We build small assembly machines for a large appliance maker, who reopens our prices every year. Each machine has many stations that push, eject or clamp a small part, and each needs a compact air cylinder, driven by air both ways. We buy 10,000 a year. Our aim is a works cost of €12, with room to fall.

The cylinder lies on a plate. Two M3 cap screws pass through it from above into holes 16 mm apart, square to the rod, whose axis must lie 7 mm above the plate. Tools have an M4 female thread and are locked by nuts. Air comes from one side through M5 fittings, 10 mm across flats, which must turn clear of the plate. Some stations add a sensor bracket on top, held by two M3 screws 6.5 and 16.5 mm behind the mounting holes and 7.5 mm to either side of the rod axis, the nearer one away from the air side. The tool may turn. The machine has valves and flow controls.

The maker should be an established pneumatics firm with turning, milling, grinding, moulding and assembly, and suppliers of castings, forgings, profiles, pressed-powder parts, springs, seals and coatings.

| Need | Target or limit |
|---|---|
| Stroke | 20 mm, +1/0 |
| Push at 5 bar / 7 bar, before friction | 39 N / 55 N |
| Load, moved along the rod (also lifted on the pull stroke) or carried on its tip | 2 kg |
| Speed | up to 500 mm/s, landing on its own stops undamaged |
| Air | filtered, 1 to 7 bar; proof 10.5 bar |
| Surroundings | indoors, 0 to 60 °C |
| Life | 5 million double strokes, no added oil |
| Length, rod in | 70 mm |
| Width x height, without fittings | 27 x 16 mm |
| Mass | 65 g |

**Design reasoning**

**What 2 kg does to a small cylinder**

Four cases govern. Push must be 39 N at 5 bar. The pull stroke must lift 2 kg, or 19.6 N. The same weight may hang across the tip with the rod out. And 2 kg landing at 500 mm/s brings ½ × 2 × 0.5² = 0.25 J to the stops.

**A bore between two screws**

39 N at 0.5 MPa needs 78 mm², which is a 10 mm bore. An 8 mm bore gives 25 N. A 12 mm bore has thrust to spare, but the mounting screws stand 8 mm from the axis, and their 3.4 mm holes would leave a wall of 8 − 1.7 − 6 = 0.3 mm. With 10 mm the wall is 1.3 mm.

A 5 mm rod leaves 59 mm² for the pull, or 29.6 N. A 6 mm rod would leave 25 N, little above the weight once the seals drag. A 4 mm rod would bend 2.4 times as much and leave no shoulder behind the M4 thread.

**A block, open at both ends**

A round barrel in a bracket is the obvious alternative. With the axis 7 mm above the plate and a 1.5 mm bracket beneath, the barrel could be 11 mm across. Its 0.5 mm wall cannot hold an M5 port. A 24 x 14 x 38 mm block takes the ports, the mounting screws and the bracket screws directly.

A blind bore would save one cover with its seal, dowel and screws. But the block could then not be cut from hollow extrusion, and a hone would have no run-out. The price aim favours the through bore and two covers.

The body is aluminium 6063-T6. It holds about 8.7 cm³ of metal, or 23 g; in steel it would weigh 68 g and break the mass limit alone.

**Air in from the side**

Each M5 port is 4.5 mm from its end and reaches the bore through a 1.2 mm drilling. At 500 mm/s the piston sweeps 39 cm³/s, which is 35 m/s in that drilling, so it does not choke the speed.

On the body's centreline, a port's thread would just touch that of the cover screw beside it. Moving each port 1 mm away leaves 1.0 mm of metal. The lower port is then 6 mm above the plate, and a 10 mm hexagon turns with 0.2 mm to spare.

Each end of the bore opens to an 11 mm seat, 4.8 mm deep. The piston seal, 10.2 mm across when free, passes the drilling without touching its edge.

**Carrying the load on the tip**

With the rod out, the tip is 35.25 mm ahead of the bush's middle. A guide ring on the piston is 14.3 mm behind it. A 20 N weight puts 20 × 35.25 / 14.3 = 49 N on the ring and 69 N on the bush. Over their projected areas that is 2.5 and 2.3 MPa, modest for acetal and oil-filled bronze. At a friction of 0.1 they drag 12 N, which the pull can overcome at 5 bar. The ring sits behind the piston seal because that gives the longest span.

The rod is stainless 303, which turns well and stands up to condensate. In front of the piston joint, its highest bending stress is at the root of the M4 thread: 20 N × 10.2 mm / 3.04 mm³ = 67 MPa.

**Stopping within a millimetre**

Metal stops that give 0.1 mm would average 2,500 N, or 500 MPa in the rod's M3 stub. Air cushions need about 5 mm more at each end, which takes the rod-in length to 73 mm, and they add needles and seals to the cost. I use two identical polyurethane rings, 2.5 mm thick. Crushed by 1 mm, one ring averages 250 N, plus the air's thrust. Rubber stiffens, so I design for a 900 N peak, an estimate still to be tested. Without side load, the stub then sees 900 / 5.03 = 179 MPa, below the roughly 240 MPa yield of annealed 303.

Four grooves in each ring let air under it. Without them, a seated ring could leave only 15 mm² for the air to push on, or 1.5 N at 1 bar, and the piston might not start.

Inside the body the stack is 3.2 mm spigot, 2.5 mm bumper, 6.2 mm piston, 2.5 mm bumper, 20.4 mm travel and 3.2 mm spigot: 38 mm. The extra 0.4 mm is there to keep the stroke above 20 mm at the tolerance limits.

**Shutting in the rod seal**

The bush enters the front cover from behind, and its flange stops air pressure from driving it out. A turned brass seal holder is pressed in after it. The holder traps the rod seal, carries the front O-ring and serves as the outer stop. Its press fit is held to H7/js6, so it stays 0.006 to 0.036 mm tight.

**Only the block touches the plate**

The covers are set back 0.2 mm a side. Screws alone, in 3.4 mm holes, would let a cover turn until a corner dropped 0.24 mm. A 3 mm dowel with 0.1 mm of play cuts that to 0.06 mm.

**Processes that suit 10,000 a year**

- Body: sawn from hollow extrusion, then machined, honed and anodised. Every feature is a straight hole from one of four faces.
- Covers: die-cast A380. Milling their notches and pockets would cost machine time on 20,000 pieces a year. The die asks for 2° draft, rounded edges and cores; only the joint faces, seats and spigot are turned, and the screw and dowel holes drilled.
- Bush: pressed and sintered, with small flats beside its chamfers for the punches.
- Piston and seal holder: brass C360 from bar, with the faces that must run true cut in one chucking.
- Rod: turned at both ends, centreless ground and polished.
- Bumpers: moulded, one tool for both ends.

Seals, guide ring, screws, dowels, nuts and label are bought. The seals are nitrile, which suits 0 to 60 °C. There is no wiring; the two air tubes belong to the machine.

**Assembly and service**

The piston is screwed and bonded to the rod, then takes its seal, guide ring and bumpers. Bush, rod seal and holder go into the front cover, and the greased rod passes through from behind. The dowels are pressed into the body and the rear cover is screwed on. The front unit follows, piston first, then the nuts and label. A straight key reaches all four cover screws, so either end comes off for service.

At 0.6 N m beyond the drag of its locking patch, each M3 screw clamps about 0.6 / (0.2 × 0.003) = 1,000 N. Two per cover exceed the 900 N landing.

**Check against the brief**

- Stroke: 20.4 mm as drawn, but 20 to 21 mm is not yet shown at the limits. The tolerances must be added up, and the squeeze of both rings at 7 bar measured.
- Push: met, 39 N at 5 bar and 55 N at 7 bar.
- 2 kg along the rod: met at 5 bar; the weaker pull is 29.6 N against 19.6 N plus an estimated 3 N of seal drag.
- 2 kg on the tip: met for strength at rest, 68 MPa at most in the rod against 240 MPa, with the load's centre at the tip; missed for the full life. For long life the load should have its own guide; I would allow about 2 N of lasting side load. The weight alone is ten times that, so this must be settled before release: can the buyer's machine provide the guide?
- 500 mm/s: to be tested on the level at 5 bar. With the load on the tip, the pull stroke has 29.6 − 12 − 3 = 14.6 N to spare, enough for about 540 mm/s before any back-pressure. Missed when lifting 2 kg on the pull stroke at 5 bar: the spare 7 N reaches only about 370 mm/s in 20 mm. I specify 7 bar for those stations, which the brief's air allows: 41.4 − 19.6 − 3 = 18.8 N gives about 610 mm/s before back-pressure, and the lift must be timed before release.
- Landing undamaged at full speed: to be tested with a guided load, including the cast covers under their screw heads. Missed with the load on the tip: the rod's M3 stub then bends as well, and 179 + 49 × 1.85 / 1.34 = 247 MPa passes its yield. Either the load gets its guide, or the stub needs a thicker thread or stronger steel.
- Starting at 1 bar: to be tested; the pull is 5.9 N against that 3 N of drag. Missed with 2 kg on the tip, where 12 + 3 = 15 N of drag takes about 2.5 bar; the buyer must say whether those stations always have it. Missed too when lifting 2 kg on the pull stroke, where 19.6 + 3 = 22.6 N takes about 3.8 bar; the 7 bar specified above for those stations covers it.
- Proof at 10.5 bar: to be tested. The wall beside the mounting holes sees about 1.05 × 5 / 1.3 = 4 MPa.
- 0 to 60 °C: to be tested, chiefly for seal drag when cold.
- Life: to be tested, with a guided load. Flow controls should hold a 2 kg landing to about 280 mm/s (0.08 J); I do not promise 5 million full-speed landings. On the cylinder's own stops that is missed: rings worked no harder would be 2.5 × 0.25 / 0.08 = 7.8 mm thick, and the cylinder 63.1 + 2 × 5.3 = 73.7 mm long. Stations that land 2 kg faster need shock absorbers on the machine, to be agreed with the buyer before release.
- Length, rod in: met, 63.1 mm.
- Width and height: met, 24.1 mm over the label and 14 mm.
- Mounting, tool, fitting and bracket interfaces: met, though the lower fitting clears the plate by only 0.2 mm. The piston carries no magnet, so a sensor on the bracket must watch the tool.
- Mass: met by estimate, 55 g.
- Cost: not costed, so the €12 stays open until pieces, tools and assembly are priced at 10,000 a year. Extrusion, die-cast covers, plain bumpers and a shared bumper tool serve it.

Nothing holds the rod without air, so a vertical load can drop. The cylinder's instructions therefore require, at each vertical station, a pilot-operated check valve with a hand vent at the port that holds the load up, and a prop before hands go beneath, as seals leak. The valve is to be tried with 2 kg hanging before release. The model does not yet include the load's guide or the shock absorbers.

design.py (build123d, millimetres) builds the pieces and their assembly, and ends with product, the parts list, where each made piece names the folder of its shop programs. Its other words: bodies: what moves as one, the first standing still; joins: how the copies of a body hold; joints: a tree, each at 0 in the pose drawn; flexible: thin and springy; stops: copies that meet at the end of a range; order: each copy with the way it comes from, and how far; show: about six seconds of the product at work; stands: false if it is held, hung or bolted down; mounted: what a wall, door or bench holds; yearly: how many are made in a year; spec: the ratings, loads, sizes and flows of such a product; drives: what moves each axis; tools: tool points with their payload; tolerances: datums, sizes and fits that matter, by piece.

FILE: design.py
"""Miniature double-acting air cylinder with a block body: bore 10, stroke 20, drawn with the rod out."""

import math

from build123d import *


# Ratings
BORE = 10
STROKE = 20
OVERTRAVEL = 0.4  # keeps the stroke at 20 +1/0 with every piece at its limit
TRAVEL = STROKE + OVERTRAVEL
RATED_BAR = 5
MOST_BAR = 7
PAYLOAD_KG = 2  # moved along the rod, or carried on its tip
MOST_SPEED = 500
STOP_NEWTONS = 900  # the payload lands from full speed with 0.25 J: a bumper gives 1 of its 2.5 at this force, and no metal meets

# Threads: diameter, pitch, tap drill
M3 = (3, 0.5, 2.5)
M4 = (4, 0.7, 3.3)
M5 = (5, 0.8, 4.2)
M3_CLEAR = 3.4  # ISO 273 medium
DRILL_POINT = 140
THREAD_MOUTH = 0.2

# Fits, on the diameter
ROD_PLAY = 0.03
GUIDE_PLAY = 0.06
PISTON_PLAY = 0.3  # only the guide ring and the seal touch the bore
PILOT_PLAY = 0.04
DOWEL_PLAY = 0.1
HOLDER_PRESS = 0.03
BUSH_PRESS = 0.04
BUSH_CLOSE = 0.03  # pressing shrinks the bush's bore by so much
EDGE_BREAK = 0.2
LEAD_IN = 0.3
SEAL_LEAD = 30  # lead-in angle of the bore and its seats, the seal holder, the rod seal's pocket and the rod's shoulder

# Body
BODY_L = 38
BODY_W = 24
BODY_H = 14
BODY_CORNER = 0.4
SEAT_D, SEAT_DEPTH = 11, 4.8  # each end is bored wider for its spigot, so the piston seal passes clear of the feed hole
SEAT_MOUTH = 0.3  # lead-in for the O-rings
MOUNT_X = 11
MOUNT_PITCH = 16
MOUNT_SINK_D = 6.2  # takes an ISO 4762 M3 head
MOUNT_SINK_DEPTH = 3.3
MOUNT_SINK_BLEND = 0.5
SENSOR_X = (17.5, 27.5)
SENSOR_PITCH = 15
SENSOR_THREAD, SENSOR_DRILL = 4, 5  # depths
SCREW_Y, SCREW_Z = 9, 4
SCREW_THREAD, SCREW_DRILL = 6, 6.8  # depths
PORT_X = 4.5  # M5 x 0.8 ports for gasketed fittings on the far face, from each end
PORT_SHIFT = 1  # away from the cover screw beside each port; a fitting 10 across flats still turns above the mounting face
PORT_THREAD, PORT_DRILL = 4.5, 5.7  # depths for a fitting's 4 long thread less its gasket, with a flat floor
FEED_D, FEED_X = 1.2, 4  # drilling from each port into its seat, between spigot and bore
DOWEL_D, DOWEL_L, DOWEL_PROUD = 3, 8, 2.5  # ISO 2338 3 x 8, pressed into each end to clock its cover
DOWEL_CORE, DOWEL_DRILL = 2.8, 6.2  # size and depth drilled before reaming
DOWEL_AT = (8.5, -3.5)  # in the free corner on the label's side

MOUNT_HOLES = [(MOUNT_X, side * MOUNT_PITCH / 2) for side in (-1, 1)]
SENSOR_HOLES = [(x, side * SENSOR_PITCH / 2) for x, side in zip(SENSOR_X, (-1, 1))]
SCREW_HOLES = [(side * SCREW_Y, side * SCREW_Z) for side in (1, -1)]  # on either end, seen from outside
PORTS = [(PORT_X, PORT_SHIFT), (BODY_L - PORT_X, -PORT_SHIFT)]  # x, z
FEEDS = [(FEED_X, PORT_SHIFT), (BODY_L - FEED_X, -PORT_SHIFT)]
FRONT_FACE = Plane(origin=(0, 0, 0), x_dir=(0, -1, 0), z_dir=(-1, 0, 0))
REAR_FACE = Plane(origin=(BODY_L, 0, 0), x_dir=(0, -1, 0), z_dir=(1, 0, 0))
TOP_FACE = Plane.XY.offset(BODY_H / 2)
PORT_FACE = Plane(origin=(0, BODY_W / 2, 0), x_dir=(1, 0, 0), z_dir=(0, 1, 0))

# Covers
COVER_T = 6
SET_BACK = 0.2  # a side, so that only the body touches the machine
COVER_W, COVER_H = BODY_W - 2 * SET_BACK, BODY_H - 2 * SET_BACK
COVER_DRAFT = 2
COVER_EDGE = 0.4
NOTCH_DEPTH = 3.2
NOTCH_R = 3.5  # walls stand so far from the screw
CORE_DRAFT, CORE_TIP = 3, 0.8
POCKET_D, POCKET_DEPTH = 4, 3.5  # core in the full corner opposite the dowel
POCKET_AT = (-DOWEL_AT[0], -DOWEL_AT[1])
DOWEL_ROOM_DEPTH, JIG_DRILL_POINT = 3, 118
HOLLOW_D, HOLLOW_DEPTH = 5, 6.5  # core in the rear cover's spigot
COLLAR_ROOM_D, COLLAR_ROOM_DEPTH = 6, 2.2  # its mouth is bored to take the piston's collar, with the bumper crushed

# Spigot of the seal holder and of the rear cover, from the body's end face inward
SPIGOT_D = SEAT_D - PILOT_PLAY
SPIGOT_L = 3.2
RING_BORE, RING_CORD = 9, 1  # O-ring 9 x 1
RING_AT = 1.7
RING_GROOVE_D, RING_GROOVE_W = 9.4, 1.4

# Rod bush
ROD_SIZE = 5
BUSH_D = 8
BUSH_BORE = ROD_SIZE + BUSH_CLOSE  # as sized, before it is pressed in
BUSH_PROUD = 1.5
FLANGE_D, FLANGE_T = 9.4, 1.5
PUNCH_LAND = 0.15

# Seal holder
HEAD_ROOM_D, HEAD_DEPTH = 11.2, 2.5  # its recess in the front cover
HEAD_D = HEAD_ROOM_D + HOLDER_PRESS
FLANGE_ROOM_D = 9.6
END_PLAY = 0.1  # behind the head and behind the bush's flange, so that the head seats in the cover and the cover on the body
HOLDER_BORE = 5.3
CUP_D, CUP_W = 8, 2  # U-cup 5 x 8 x 2
CUP_POCKET = 2.2
CUP_LIP = 0.2  # each lip stands so far into its seat
BUSH_L = BUSH_PROUD + COVER_T - HEAD_DEPTH + FLANGE_T

# Piston, guide ring and bumpers
PISTON_D = BORE - PISTON_PLAY
LAND = 0.8
SEAL_BORE, SEAL_W, SEAL_CROWN = 7, 1.5, 1  # double-acting seal 10 x 7 x 1.5
SEAL_OVERSIZE = 0.1  # of its free crown over the bore, a side
SEAL_GROOVE_D, SEAL_GROOVE_W = 7.05, 1.7  # stretches the seal snug, and squeezes it 8%
GUIDE_T, GUIDE_W = 1, 2  # split guide ring 10 x 8 x 2, behind the seal, as far from the bush as it can be
GUIDE_GAP, GUIDE_SCARF = 0.6, 30
GUIDE_GROOVE_D, GUIDE_GROOVE_W = BORE - GUIDE_PLAY - 2 * GUIDE_T, 2.1
SEAL_AT = LAND + SEAL_GROOVE_W / 2
GUIDE_AT = 2 * LAND + SEAL_GROOVE_W + GUIDE_GROOVE_W / 2
DISC_T = 3 * LAND + SEAL_GROOVE_W + GUIDE_GROOVE_W
BUMPER_D, BUMPER_BORE = 9, 4.8  # polyurethane, 90 Shore A; grips the rod in front of the piston, and the neck behind it
BUMPER_T = (BODY_L - TRAVEL - 2 * SPIGOT_L - DISC_T) / 2
VENTS, VENT_W, VENT_DEPTH = 4, 1, 0.5  # let air under a seated bumper
NECK_D = ROD_SIZE
COLLAR_D, COLLAR_L = 5.6, 0.6
PISTON_L = DISC_T + BUMPER_T + COLLAR_L
PILOT_D, PILOT_L, PILOT_DEPTH = 3.5, 1.5, 2.7
PISTON_X = SPIGOT_L + BUMPER_T  # its front face

# Piston rod
ROD_D = ROD_SIZE - ROD_PLAY
ROD_END_L = 12  # M4 x 0.7 rod end, tip to full diameter
ROD_THREAD_L = 10.5
RUN_OUT_D = 3.6  # neck between thread and shoulder
TIP_CHAMFER = 0.5
STUB_L, STUB_THREAD_L = 7.3, 4.8  # M3 stub for the piston
TIP_X = -(COVER_T + BUSH_PROUD + STROKE + ROD_END_L)
SHOULDER_AT = PISTON_X - TIP_X
ROD_L = SHOULDER_AT + STUB_L

# Bought fasteners and label
SCREW_L, SCREW_HEAD_D, SCREW_HEAD_T, SCREW_KEY, SOCKET_DEPTH = 8, 5.5, 3, 2.5, 1.65  # ISO 4762 M3 x 8
SCREW_HEAD_EDGE = 0.5
KNURLS, KNURL_L, KNURL_DEPTH = 30, 2.2, 0.1
NUT_AF, NUT_T, NUT_CHAMFER = 7, 2.4, 30  # JIS B 1181 thin nut M4
NUT_FROM_TIP = 4.6
NUT_TURN = 12
LABEL_L, LABEL_H, LABEL_T, LABEL_CORNER = 22, 12.5, 0.1, 1.5
LABEL_X = 20


def tan(degrees):
    return math.tan(math.radians(degrees))


def point_length(d, angle=DRILL_POINT):
    """Length of a drill's point."""
    return d / 2 / tan(angle / 2)


def half_section(points):
    """Sketch through (radius, z) points, to revolve about Z."""
    with BuildSketch(Plane.XZ) as section:
        with BuildLine():
            Polyline(*points, close=True)
        make_face()
    return section.sketch


def tapped_hole(thread, thread_depth, drill_depth, flat=False):
    """The room of a blind tapped hole with a countersunk mouth, from z = 0 down."""
    d, _, core = thread
    with BuildPart() as hole:
        revolve(half_section([
            (0, 0), (d / 2 + THREAD_MOUTH, 0), (d / 2, -THREAD_MOUTH), (d / 2, -thread_depth),
            (core / 2, -thread_depth), (core / 2, -drill_depth), (0, -drill_depth - (0 if flat else point_length(core)))]), Axis.Z)
    return hole.part


def cored_hole(d, depth, lead=0):
    """The room of a drafted core with a rounded tip: d across at z = 0, from -lead to depth."""
    with BuildPart() as core:
        with BuildSketch(Plane.XY.offset(-lead)):
            Circle(d / 2 + lead * tan(CORE_DRAFT))
        extrude(amount=lead + depth, taper=CORE_DRAFT)
        fillet(core.faces().sort_by(Axis.Z)[-1].edges(), CORE_TIP)
    return core.part


def spigot_outline():
    """(radius, depth) along a spigot: pilot, O-ring groove, land with its lead-in."""
    r = SPIGOT_D / 2
    near, far = RING_AT - RING_GROOVE_W / 2, RING_AT + RING_GROOVE_W / 2
    return [(r, 0), (r, near), (RING_GROOVE_D / 2, near), (RING_GROOVE_D / 2, far), (r, far), (r, SPIGOT_L - LEAD_IN), (r - LEAD_IN, SPIGOT_L)]


def spigot_seat():
    """The room at each end of the bore, from z = 0 down: mouth, seat, and the cone that leads the piston in."""
    r = SEAT_D / 2
    with BuildPart() as seat:
        revolve(half_section([
            (0, 0), (r + SEAT_MOUTH, 0), (r, -SEAT_MOUTH / tan(SEAL_LEAD)), (r, -SEAT_DEPTH), (0, -SEAT_DEPTH - r / tan(SEAL_LEAD))]), Axis.Z)
    return seat.part


def dowel_seat():
    """The room of a drilled and reamed blind hole, from z = 0 down."""
    r, core_r, depth = DOWEL_D / 2, DOWEL_CORE / 2, DOWEL_L - DOWEL_PROUD
    with BuildPart() as seat:
        revolve(half_section([
            (0, 0), (r + LEAD_IN, 0), (r, -LEAD_IN), (r, -depth), (core_r, -depth), (core_r, -DOWEL_DRILL),
            (0, -DOWEL_DRILL - point_length(DOWEL_CORE))]), Axis.Z)
    return seat.part


def mount_hole():
    """The room of a through hole and its counterbore, from z = 0 down."""
    r, sink_r = M3_CLEAR / 2, MOUNT_SINK_D / 2
    with BuildPart() as hole:
        revolve(half_section([
            (0, 0), (sink_r, 0), (sink_r, -MOUNT_SINK_DEPTH), (r + LEAD_IN, -MOUNT_SINK_DEPTH), (r, -MOUNT_SINK_DEPTH - LEAD_IN),
            (r, -BODY_H), (0, -BODY_H)]), Axis.Z)
        fillet(hole.edges().filter_by(GeomType.CIRCLE).group_by(SortBy.RADIUS)[-1].sort_by(Axis.Z)[0], MOUNT_SINK_BLEND)
    return hole.part


def make_body():
    """Extruded block. The bore runs along X from the front face."""
    seat, dowel_hole, counterbored_hole = spigot_seat(), dowel_seat(), mount_hole()
    screw_hole = tapped_hole(M3, SCREW_THREAD, SCREW_DRILL)
    sensor_hole = tapped_hole(M3, SENSOR_THREAD, SENSOR_DRILL)
    port = tapped_hole(M5, PORT_THREAD, PORT_DRILL, flat=True)
    with BuildPart() as body:
        with BuildSketch(Plane.YZ):
            RectangleRounded(BODY_W, BODY_H, BODY_CORNER)
            Circle(BORE / 2, mode=Mode.SUBTRACT)
        extrude(amount=BODY_L)
        with Locations(FRONT_FACE, REAR_FACE):
            add(seat, mode=Mode.SUBTRACT)
            with Locations(*SCREW_HOLES):
                add(screw_hole, mode=Mode.SUBTRACT)
            with Locations(DOWEL_AT):
                add(dowel_hole, mode=Mode.SUBTRACT)
        with Locations(TOP_FACE):
            with Locations(*MOUNT_HOLES):
                add(counterbored_hole, mode=Mode.SUBTRACT)
            with Locations(*SENSOR_HOLES):
                add(sensor_hole, mode=Mode.SUBTRACT)
        with Locations(PORT_FACE):
            with Locations(*[(x, -z) for x, z in PORTS]):
                add(port, mode=Mode.SUBTRACT)
            with Locations(*[(x, -z) for x, z in FEEDS]):
                Hole(FEED_D / 2, BODY_W / 2)
    return body.part


def dowel_room():
    """The room of the drilled hole in a cover that takes the dowel, from z = 0 up."""
    d = DOWEL_D + DOWEL_PLAY
    with BuildPart() as room:
        revolve(half_section([
            (0, 0), (d / 2 + LEAD_IN, 0), (d / 2, LEAD_IN), (d / 2, DOWEL_ROOM_DEPTH), (0, DOWEL_ROOM_DEPTH + point_length(d, JIG_DRILL_POINT))]), Axis.Z)
    return room.part


def cover_blank():
    """What both covers share: a drafted block with two screw notches, a core and the dowel's hole. The joint face is z = 0."""
    pocket, dowel_hole = cored_hole(POCKET_D, POCKET_DEPTH), dowel_room()
    with BuildPart() as blank:
        with BuildSketch():
            Rectangle(COVER_W, COVER_H)
        extrude(amount=COVER_T, taper=COVER_DRAFT)
        with BuildSketch(Plane.XY.offset(COVER_T - NOTCH_DEPTH)):
            with Locations(*[(y + math.copysign(NOTCH_R, y), z + math.copysign(NOTCH_R, z)) for y, z in SCREW_HOLES]):
                RectangleRounded(4 * NOTCH_R, 4 * NOTCH_R, NOTCH_R)
        extrude(amount=NOTCH_DEPTH, taper=-COVER_DRAFT, mode=Mode.SUBTRACT)
        rims = blank.faces().sort_by(Axis.Z)[-1].edges()
        corners = [e for e in blank.edges().filter_by(GeomType.LINE) if abs(e.tangent_at().Z) > 0.9
                   and (abs(e.center().X) > COVER_W / 2 - 1 or abs(e.center().Y) > COVER_H / 2 - 1)]
        fillet(rims + corners, COVER_EDGE)
        with Locations(POCKET_AT):
            add(pocket, mode=Mode.SUBTRACT)
        with Locations(DOWEL_AT):
            add(dowel_hole, mode=Mode.SUBTRACT)
    return blank.part


def front_cover_inside():
    """(radius, z) from the joint face outward: seat of the seal holder's head, seat of the bush."""
    r = HEAD_ROOM_D / 2
    return [(r + LEAD_IN * tan(SEAL_LEAD), 0), (r, LEAD_IN), (r, HEAD_DEPTH),
            (BUSH_D / 2 + LEAD_IN, HEAD_DEPTH), (BUSH_D / 2, HEAD_DEPTH + LEAD_IN), (BUSH_D / 2, COVER_T)]


def make_front_cover():
    """The bush and the seal holder are pressed into it, and shut the rod seal in between them."""
    blank = cover_blank()
    with BuildPart() as cover:
        add(blank)
        revolve(half_section([(0, 0), *front_cover_inside(), (0, COVER_T)]), Axis.Z, mode=Mode.SUBTRACT)
        with Locations(*SCREW_HOLES):
            Hole(M3_CLEAR / 2)
    return cover.part


def collar_room_outline():
    """(radius, depth) from the rear spigot's nose inward."""
    r = COLLAR_ROOM_D / 2
    return [(r + EDGE_BREAK, 0), (r, EDGE_BREAK), (r, COLLAR_ROOM_DEPTH)]


def make_rear_cover():
    """Closes the bore with a spigot, whose nose is the inner stop."""
    blank, hollow = cover_blank(), cored_hole(HOLLOW_D, HOLLOW_DEPTH)
    with BuildPart() as cover:
        add(blank)
        revolve(half_section([
            (0, 0), *[(r, -depth) for r, depth in spigot_outline()],
            *[(r, depth - SPIGOT_L) for r, depth in collar_room_outline()], (0, COLLAR_ROOM_DEPTH - SPIGOT_L)]), Axis.Z)
        with Locations((0, 0, -SPIGOT_L)):
            add(hollow, mode=Mode.SUBTRACT)
        with Locations(*SCREW_HOLES):
            Hole(M3_CLEAR / 2)
    return cover.part


def bush_ends():
    """(radius, z) across the nose and across the flange end, from the bore outward; each chamfer ends in a land for the punch."""
    r, bore_r = (BUSH_D + BUSH_PRESS) / 2, BUSH_BORE / 2
    mouth = [(bore_r, EDGE_BREAK), (bore_r + PUNCH_LAND, EDGE_BREAK), (bore_r + PUNCH_LAND + EDGE_BREAK, 0)]
    nose = [*mouth, (r - PUNCH_LAND - EDGE_BREAK, 0), (r - PUNCH_LAND, EDGE_BREAK), (r, EDGE_BREAK)]
    back = [*[(x, BUSH_L - z) for x, z in mouth], (FLANGE_D / 2, BUSH_L)]
    return nose, back


def make_rod_bush():
    """Oil-filled bronze bush. The nose is at z = 0, the flange at the far end."""
    nose, back = bush_ends()
    with BuildPart() as bush:
        revolve(half_section([*nose, (nose[-1][0], BUSH_L - FLANGE_T), (back[-1][0], BUSH_L - FLANGE_T), *back[::-1]]), Axis.Z)
    return bush.part


def holder_inside():
    """(radius, z) from the head's face inward: room for the bush's flange, pocket of the rod seal."""
    seat, floor = FLANGE_T + END_PLAY - HEAD_DEPTH, FLANGE_T + CUP_POCKET - HEAD_DEPTH
    return [(FLANGE_ROOM_D / 2 + LEAD_IN * tan(SEAL_LEAD), -HEAD_DEPTH), (FLANGE_ROOM_D / 2, LEAD_IN - HEAD_DEPTH), (FLANGE_ROOM_D / 2, seat),
            (CUP_D / 2 + LEAD_IN, seat), (CUP_D / 2, seat + LEAD_IN / tan(SEAL_LEAD)), (CUP_D / 2, floor), (HOLDER_BORE / 2, floor)]


def make_seal_holder():
    """Holds the rod seal and the front O-ring; its nose is the outer stop, and its head bears on the cover. z = 0 is the body's front face."""
    with BuildPart() as holder:
        revolve(half_section([
            (HEAD_D / 2 - LEAD_IN * tan(SEAL_LEAD), -HEAD_DEPTH), (HEAD_D / 2, LEAD_IN - HEAD_DEPTH), (HEAD_D / 2, -END_PLAY),
            (SPIGOT_D / 2, -END_PLAY), *spigot_outline()[1:],
            (HOLDER_BORE / 2 + EDGE_BREAK, SPIGOT_L), (HOLDER_BORE / 2, SPIGOT_L - EDGE_BREAK), *holder_inside()[::-1]]), Axis.Z)
    return holder.part


def rod_end_outline():
    """(radius, z) from the tip to the full diameter: thread, run-out, lead-in for the rod seal."""
    r, neck_r = M4[0] / 2, RUN_OUT_D / 2
    return [(r - TIP_CHAMFER, 0), (r, TIP_CHAMFER), (r, ROD_THREAD_L - (r - neck_r) / tan(SEAL_LEAD)), (neck_r, ROD_THREAD_L),
            (neck_r, ROD_END_L - (ROD_D / 2 - neck_r) / tan(SEAL_LEAD)), (ROD_D / 2, ROD_END_L)]


def rod_stub_outline():
    """(radius, distance from the inner end) along the stub: thread, pilot, shoulder."""
    r, pilot_r, pilot_at = M3[0] / 2, (PILOT_D - ROD_PLAY) / 2, STUB_L - PILOT_L
    return [(r - LEAD_IN, 0), (r, LEAD_IN), (r, pilot_at - (pilot_r - r)), (pilot_r, pilot_at), (pilot_r, STUB_L), (ROD_D / 2, STUB_L)]


def make_piston_rod():
    """The tip is at z = 0."""
    with BuildPart() as rod:
        revolve(half_section([(0, 0), *rod_end_outline(), *[(r, ROD_L - s) for r, s in rod_stub_outline()[::-1]], (0, ROD_L)]), Axis.Z)
    return rod.part


def piston_outline():
    """(radius, z) from the front face, without the grooves: disc, neck, and the collar that keeps the rear bumper."""
    r, neck_end = PISTON_D / 2, DISC_T + BUMPER_T
    return [(r - LEAD_IN, 0), (r, LEAD_IN), (r, DISC_T - LEAD_IN), (r - LEAD_IN, DISC_T), (NECK_D / 2, DISC_T), (NECK_D / 2, neck_end),
            (COLLAR_D / 2, neck_end), (COLLAR_D / 2, PISTON_L - LEAD_IN), (COLLAR_D / 2 - LEAD_IN, PISTON_L)]


def make_piston():
    """The rod's shoulder bears on the front face, z = 0."""
    with BuildPart() as piston:
        revolve(half_section([
            *piston_outline(), (M3[0] / 2 + THREAD_MOUTH, PISTON_L), (M3[0] / 2, PISTON_L - THREAD_MOUTH),
            (M3[0] / 2, PILOT_DEPTH), (PILOT_D / 2, PILOT_DEPTH), (PILOT_D / 2, LEAD_IN), (PILOT_D / 2 + LEAD_IN, 0)]), Axis.Z)
        with BuildSketch(Plane.XZ):
            for at, d, width in ((SEAL_AT, SEAL_GROOVE_D, SEAL_GROOVE_W), (GUIDE_AT, GUIDE_GROOVE_D, GUIDE_GROOVE_W)):
                with Locations((d / 2, at)):
                    Rectangle(BORE - d, width, align=(Align.MIN, Align.CENTER))
        revolve(axis=Axis.Z, mode=Mode.SUBTRACT)
    return piston.part


def make_guide_ring():
    """Split ring, sprung into its groove; the middle plane is z = 0."""
    inner = GUIDE_GROOVE_D / 2
    with BuildPart() as ring:
        with BuildSketch(Plane.XZ) as section:
            with Locations((inner, 0)):
                Rectangle(GUIDE_T, GUIDE_W, align=(Align.MIN, Align.CENTER))
            chamfer(section.vertices(), EDGE_BREAK / 2)
        revolve(axis=Axis.Z)
        with BuildSketch(Plane.XZ):
            Rectangle(GUIDE_GAP, 2 * GUIDE_W, rotation=GUIDE_SCARF)
        extrude(amount=BORE, mode=Mode.SUBTRACT)
    return ring.part


def make_bumper():
    """Sits on the piston's face at z = 0."""
    with BuildPart() as bumper:
        revolve(half_section([
            (BUMPER_BORE / 2 + LEAD_IN, 0), (BUMPER_D / 2, 0), (BUMPER_D / 2, BUMPER_T), (BUMPER_BORE / 2, BUMPER_T), (BUMPER_BORE / 2, LEAD_IN)]), Axis.Z)
        with BuildSketch(Plane.XY.offset(BUMPER_T)):
            with PolarLocations(BUMPER_D / 2, VENTS, start_angle=180 / VENTS):
                Rectangle(BUMPER_D / 2, VENT_W)
        extrude(amount=-VENT_DEPTH, mode=Mode.SUBTRACT)
    return bumper.part


def make_piston_seal():
    """Double-acting ring with a wide foot, at its free size: the narrow crown stands into the bore's wall."""
    inner, outer = SEAL_BORE / 2, BORE / 2 + SEAL_OVERSIZE
    with BuildPart() as seal:
        with BuildSketch(Plane.XZ):
            with Locations((inner, 0)):
                RectangleRounded(SEAL_W / 2, SEAL_W, SEAL_W / 5, align=(Align.MIN, Align.CENTER))
            with Locations(((inner + outer) / 2, 0)):
                SlotOverall(outer - inner, SEAL_CROWN)
        revolve(axis=Axis.Z)
    return seal.part


def make_rod_seal():
    """U-cup at its free size: heel at z = 0, lips toward the chamber."""
    inner, outer = ROD_D / 2, CUP_D / 2
    mid, lip = (inner + outer) / 2, (outer - inner) / 3
    with BuildPart() as seal:
        revolve(half_section([
            (inner + EDGE_BREAK / 2, 0), (outer, 0), (outer, CUP_W / 2), (outer + CUP_LIP, CUP_W - EDGE_BREAK), (outer + CUP_LIP - lip, CUP_W),
            (mid + EDGE_BREAK, CUP_W / 2), (mid - EDGE_BREAK, CUP_W / 2),
            (inner - CUP_LIP + lip, CUP_W), (inner - CUP_LIP, CUP_W - EDGE_BREAK), (inner, CUP_W / 2)]), Axis.Z)
    return seal.part


def make_o_ring():
    with BuildPart() as ring:
        Torus((RING_BORE + RING_CORD) / 2, RING_CORD / 2)
    return ring.part


def make_cover_screw():
    """Socket cap screw with a knurled head."""
    r, head_r = M3[0] / 2, SCREW_HEAD_D / 2
    with BuildPart() as screw:
        revolve(half_section([
            (0, -SCREW_L), (r - LEAD_IN, -SCREW_L), (r, LEAD_IN - SCREW_L), (r, 0), (head_r, 0),
            (head_r, SCREW_HEAD_T), (0, SCREW_HEAD_T)]), Axis.Z)
        fillet(screw.faces().sort_by(Axis.Z)[-1].edges(), SCREW_HEAD_EDGE)
        with BuildSketch(Plane.XY.offset(SCREW_HEAD_T)):
            RegularPolygon(SCREW_KEY / 2, 6, major_radius=False)
        extrude(amount=-SOCKET_DEPTH, mode=Mode.SUBTRACT)
        with BuildSketch():
            with PolarLocations(head_r, KNURLS, start_angle=180 / KNURLS):
                RegularPolygon(KNURL_DEPTH, 4)
        extrude(amount=KNURL_L, mode=Mode.SUBTRACT)
    return screw.part


def make_dowel():
    with BuildPart() as dowel:
        with BuildSketch():
            Circle(DOWEL_D / 2)
        extrude(amount=DOWEL_L)
        chamfer(dowel.edges().filter_by(GeomType.CIRCLE), LEAD_IN)
    return dowel.part


def make_rod_nut():
    """Thin hexagon nut, chamfered on both faces."""
    corner_r = NUT_AF / math.sqrt(3)
    face_r, rim_r = NUT_AF / 2 - EDGE_BREAK, corner_r + EDGE_BREAK
    drop = (rim_r - face_r) * tan(NUT_CHAMFER)
    with BuildPart() as nut:
        with BuildSketch():
            RegularPolygon(corner_r, 6)
        extrude(amount=NUT_T)
        revolve(half_section([
            (M4[0] / 2, 0), (face_r, 0), (rim_r, drop), (rim_r, NUT_T - drop), (face_r, NUT_T), (M4[0] / 2, NUT_T)]), Axis.Z, mode=Mode.INTERSECT)
    return nut.part


def make_label():
    with BuildPart() as label:
        with BuildSketch():
            RectangleRounded(LABEL_L, LABEL_H, LABEL_CORNER)
        extrude(amount=LABEL_T)
    return label.part


AXIS_Z = BODY_H / 2
ON_FLOOR = Location((0, 0, AXIS_Z))


def on_axis(x, way=1, turn=0):
    """A place on the rod's axis, with the piece's Z pointing rearward (1) or forward (-1)."""
    return Location((x, 0, AXIS_Z), (0, 90 * way, turn))


if __name__ == "__main__":
    front, rear = ON_FLOOR * FRONT_FACE.location, ON_FLOOR * REAR_FACE.location
    screw, dowel, nut, o_ring, bumper = make_cover_screw(), make_dowel(), make_rod_nut(), make_o_ring(), make_bumper()
    assembly = Compound(children=[
        ON_FLOOR * make_body(),  # Body-1
        front * make_front_cover(),  # Front cover-1
        rear * make_rear_cover(),  # Rear cover-1
        *[end * Location((y, z, COVER_T - NOTCH_DEPTH)) * screw for end in (front, rear) for y, z in SCREW_HOLES],  # Cover screw
        *[end * Location((*DOWEL_AT, DOWEL_PROUD - DOWEL_L)) * dowel for end in (front, rear)],  # Dowel
        on_axis(-COVER_T - BUSH_PROUD) * make_rod_bush(),  # Rod bush-1
        on_axis(0) * make_seal_holder(),  # Seal holder-1
        on_axis(FLANGE_T - HEAD_DEPTH) * make_rod_seal(),  # Rod seal-1
        *[on_axis(x) * o_ring for x in (RING_AT, BODY_L - RING_AT)],  # O-ring
        on_axis(TIP_X) * make_piston_rod(),  # Piston rod-1
        on_axis(PISTON_X) * make_piston(),  # Piston-1
        on_axis(PISTON_X + SEAL_AT) * make_piston_seal(),  # Piston seal-1
        on_axis(PISTON_X + GUIDE_AT) * make_guide_ring(),  # Guide ring-1
        *[on_axis(x, way) * bumper for x, way in ((PISTON_X, -1), (PISTON_X + DISC_T, 1))],  # Bumper
        *[on_axis(TIP_X + NUT_FROM_TIP + k * NUT_T, turn=NUT_TURN) * nut for k in range(2)],  # Rod nut
        Location((LABEL_X, -BODY_W / 2, AXIS_Z), (90, 0, 0)) * make_label(),  # Label-1
    ])


def thread(male, size, start, end):
    return {"male": male, "d": size[0], "pitch": size[1], "from": [0, 0, start], "to": [0, 0, end]}


def push_newtons(bar):
    return round(bar / 10 * math.pi / 4 * BORE ** 2)


PAYLOAD_NEWTONS = round(PAYLOAD_KG * 9.81)
FROM_FRONT, FROM_REAR = [-1, 0, 0], [1, 0, 0]

product = {
    "name": "Miniature block air cylinder, double-acting, 10 x 20",
    "yearly": 10000,
    "pieces": {
        "Body": {"folder": "body", "material": "aluminium 6063-T6", "finish": "matt anodised aluminium"},
        "Front cover": {"folder": "front_cover", "material": "aluminium A380", "finish": "#262b31 paint"},
        "Rear cover": {"folder": "rear_cover", "material": "aluminium A380", "finish": "#262b31 paint"},
        "Rod bush": {"folder": "rod_bush", "material": "sintered bronze", "finish": "bronze"},
        "Seal holder": {"folder": "seal_holder", "material": "brass C360", "finish": "brass"},
        "Piston rod": {"folder": "piston_rod", "material": "stainless steel 303", "finish": "polished stainless steel",
                       "threads": [thread(True, M4, 0, ROD_THREAD_L), thread(True, M3, ROD_L - STUB_THREAD_L, ROD_L)]},
        "Piston": {"folder": "piston", "material": "brass C360", "finish": "brass",
                   "threads": [thread(False, M3, PILOT_DEPTH, PISTON_L)]},
        "Bumper": {"folder": "bumper", "material": "TPU", "finish": "#d9a441 plastic"},
        "Piston seal": {"bought": "double-acting pneumatic piston seal 10 x 7 x 1.5, NBR, 10 bar, greased", "material": "rubber NBR", "finish": "black rubber", "grams": 0.1},
        "Guide ring": {"bought": "split piston guide ring 10 x 8 x 2, acetal", "material": "acetal (POM)", "finish": "white plastic", "grams": 0.08, "flexible": True},
        "Rod seal": {"bought": "pneumatic U-cup rod seal 5 x 8 x 2, NBR, 10 bar, greased", "material": "rubber NBR", "finish": "black rubber", "grams": 0.1},
        "O-ring": {"bought": f"ORING {RING_BORE}x{RING_CORD}", "material": "rubber NBR"},
        "Cover screw": {"bought": f"ISO4762 M3x{SCREW_L}", "finish": "blackened steel"},  # with a locking patch on the thread
        "Dowel": {"bought": f"ISO2338 {DOWEL_D}x{DOWEL_L}"},
        "Rod nut": {"bought": "thin hexagon nut M4, JIS B 1181 type 3, nickel-plated", "material": "cold-heading steel C10C", "finish": "nickel", "grams": 0.6,
                    "threads": [thread(False, M4, 0, NUT_T)]},
        "Label": {"bought": "blank self-adhesive polyester label, matt silver", "material": "PET", "finish": "#d4d7d9 plastic", "grams": 0.04},
    },
    "bodies": {
        "barrel": ["Body-1"],
        "rod": ["Piston rod-1", "Piston-1", "Piston seal-1", "Guide ring-1", "Bumper-1", "Bumper-2", "Rod nut-1", "Rod nut-2"],
    },
    "joins": [
        ["Rod bush-1", "Front cover-1", "press"],
        ["Seal holder-1", "Front cover-1", "press"],
        ["Dowel-1", "Body-1", "press"],
        ["Dowel-2", "Body-1", "press"],
        ["Piston-1", "Piston rod-1", "glue"],  # anaerobic adhesive locks and seals the thread
        ["Guide ring-1", "Piston-1", "snap"],
        ["Bumper-1", "Piston rod-1", "press"],
        ["Bumper-2", "Piston-1", "snap"],
        ["Label-1", "Body-1", "glue"],
    ],
    # Only this press fit keeps the seal holder in the front cover, so both faces are held to limits that leave it tight.
    "tolerances": {
        "Front cover": {"features": [{"at": [HEAD_ROOM_D / 2, 0, HEAD_DEPTH / 2], "size": "H7"}]},
        "Seal holder": {"features": [{"at": [HEAD_D / 2, 0, -HEAD_DEPTH / 2], "size": "js6"}]},
    },
    # The round rod is free to spin; only its stroke is driven.
    "joints": [{"name": "stroke", "type": "turn-slide", "on": "barrel", "moves": "rod", "at": [PISTON_X, 0, AXIS_Z], "axis": [1, 0, 0], "range": [0, TRAVEL]}],
    "stops": [
        {"joint": "stroke.slide", "at": 0, "between": ["Bumper-1", "Seal holder-1"]},
        {"joint": "stroke.slide", "at": TRAVEL, "between": ["Bumper-2", "Rear cover-1"]},
    ],
    # Supply: filtered air at 1 to 7 bar from the host's 5/2 valve. Nothing is electric; the host's dump valve is the stop.
    # It needs no line oil: bore, rod, guide ring and all seals get a film of lithium grease for nitrile at assembly, and the grooves are filled with it
    # The rear port extends the rod with these forces; the front port retracts it with three quarters of them
    "drives": [{"joint": "stroke.slide", "by": ["Body-1", "Piston-1"], "rated": push_newtons(RATED_BAR), "peak": push_newtons(MOST_BAR), "speed": MOST_SPEED, "brake": False}],
    "tools": [{"on": "Piston rod-1", "at": [TIP_X, 0, AXIS_Z], "payload_kg": PAYLOAD_KG}],
    "order": [
        {"group": "piston and rod", "steps": [
            {"put": ["Piston rod-1"]},
            {"put": ["Piston-1"], "from": FROM_REAR, "travel": 10},
            {"put": ["Piston seal-1"], "from": FROM_FRONT, "travel": 50},
            {"put": ["Guide ring-1"], "from": FROM_REAR, "travel": 10},
            {"put": ["Bumper-1"], "from": FROM_FRONT, "travel": 50},
            {"put": ["Bumper-2"], "from": FROM_REAR, "travel": 10}]},
        {"group": "gland", "steps": [
            {"put": ["Seal holder-1"]},
            {"put": ["O-ring-1"], "from": FROM_REAR, "travel": 10},
            {"put": ["Rod seal-1"], "from": FROM_FRONT, "travel": 10}]},
        # The rod seal is shut in, with the bush behind its heel, before the greased rod goes through it.
        {"group": "front end", "steps": [
            {"put": ["Front cover-1"]},
            {"put": ["Rod bush-1"], "from": FROM_REAR, "travel": 10},
            {"put": ["@gland"], "from": FROM_REAR, "travel": 10},
            {"put": ["@piston and rod"], "from": FROM_REAR, "travel": 50}]},
        {"group": "rear end", "steps": [
            {"put": ["Rear cover-1"]},
            {"put": ["O-ring-2"], "from": FROM_FRONT, "travel": 10}]},
        {"put": ["Body-1"]},
        {"put": ["Dowel-1"], "from": FROM_FRONT, "travel": 10},
        {"put": ["Dowel-2"], "from": FROM_REAR, "travel": 10},
        {"put": ["@rear end"], "from": FROM_REAR, "travel": 10},
        {"put": ["Cover screw-3", "Cover screw-4"], "from": FROM_REAR, "travel": 15},
        # The seal holder pushes the piston ahead of it into the greased bore.
        {"put": ["@front end"], "from": FROM_FRONT, "travel": 20},
        {"put": ["Cover screw-1", "Cover screw-2"], "from": FROM_FRONT, "travel": 15},
        {"put": ["Rod nut-2"], "from": FROM_FRONT, "travel": 12},
        {"put": ["Rod nut-1"], "from": FROM_FRONT, "travel": 10},
        {"put": ["Label-1"], "from": [0, -1, 0], "travel": 5},
    ],
    "show": [
        {"move": {"stroke.slide": TRAVEL}, "seconds": 1.5},
        {"move": {"stroke.slide": 0}, "seconds": 1.5},
        {"move": {"stroke.slide": TRAVEL}, "seconds": 0.7},
        {"move": {"stroke.slide": 0}, "seconds": 0.7},
        {"move": {"stroke.slide": TRAVEL}, "seconds": 0.7},
        {"move": {"stroke.slide": 0}, "seconds": 0.7},
    ],
    "stands": False,
    "mounted": ["Body-1"],
    "spec": {
        "size": [BODY_L + COVER_T - TIP_X, BODY_W, BODY_H],
        "grams": 55,
        "mates": [["Piston rod-1", "M4"], ["Body-1", "M5"], ["Body-1", f"holes {MOUNT_PITCH}"]],
        # Each port reaches the piston's face while the piston stands at that end's stop.
        "flows": [
            {"of": "air", "bar": MOST_BAR, "in": [x, BODY_W / 2 - 1, AXIS_Z + z], "out": [x, -(SEAT_D + BUMPER_D) / 4, AXIS_Z],
             "open": {"stroke.slide": stop}} for (x, z), stop in zip(PORTS, (0, TRAVEL))],
        "work": [{"drive": "stroke.slide", "by": "fluid", "out": "stroke.slide", "travel": STROKE, "newtons": PAYLOAD_NEWTONS, "rated": push_newtons(RATED_BAR)}],
        # Pressure, full thrust, the payload landing on the outer stop, and its weight across the rod, which bush and guide ring carry.
        "loads": [
            {"in": "Body-1", "bar": MOST_BAR},
            {"on": "Piston rod-1", "newtons": push_newtons(MOST_BAR), "way": [1, 0, 0], "at": [TIP_X, 0, AXIS_Z]},
            {"on": "Piston rod-1", "newtons": STOP_NEWTONS, "way": [-1, 0, 0], "at": [TIP_X, 0, AXIS_Z]},
            {"on": "Piston rod-1", "newtons": PAYLOAD_NEWTONS, "way": [0, 0, -1], "at": [TIP_X, 0, AXIS_Z]}],
    },
}
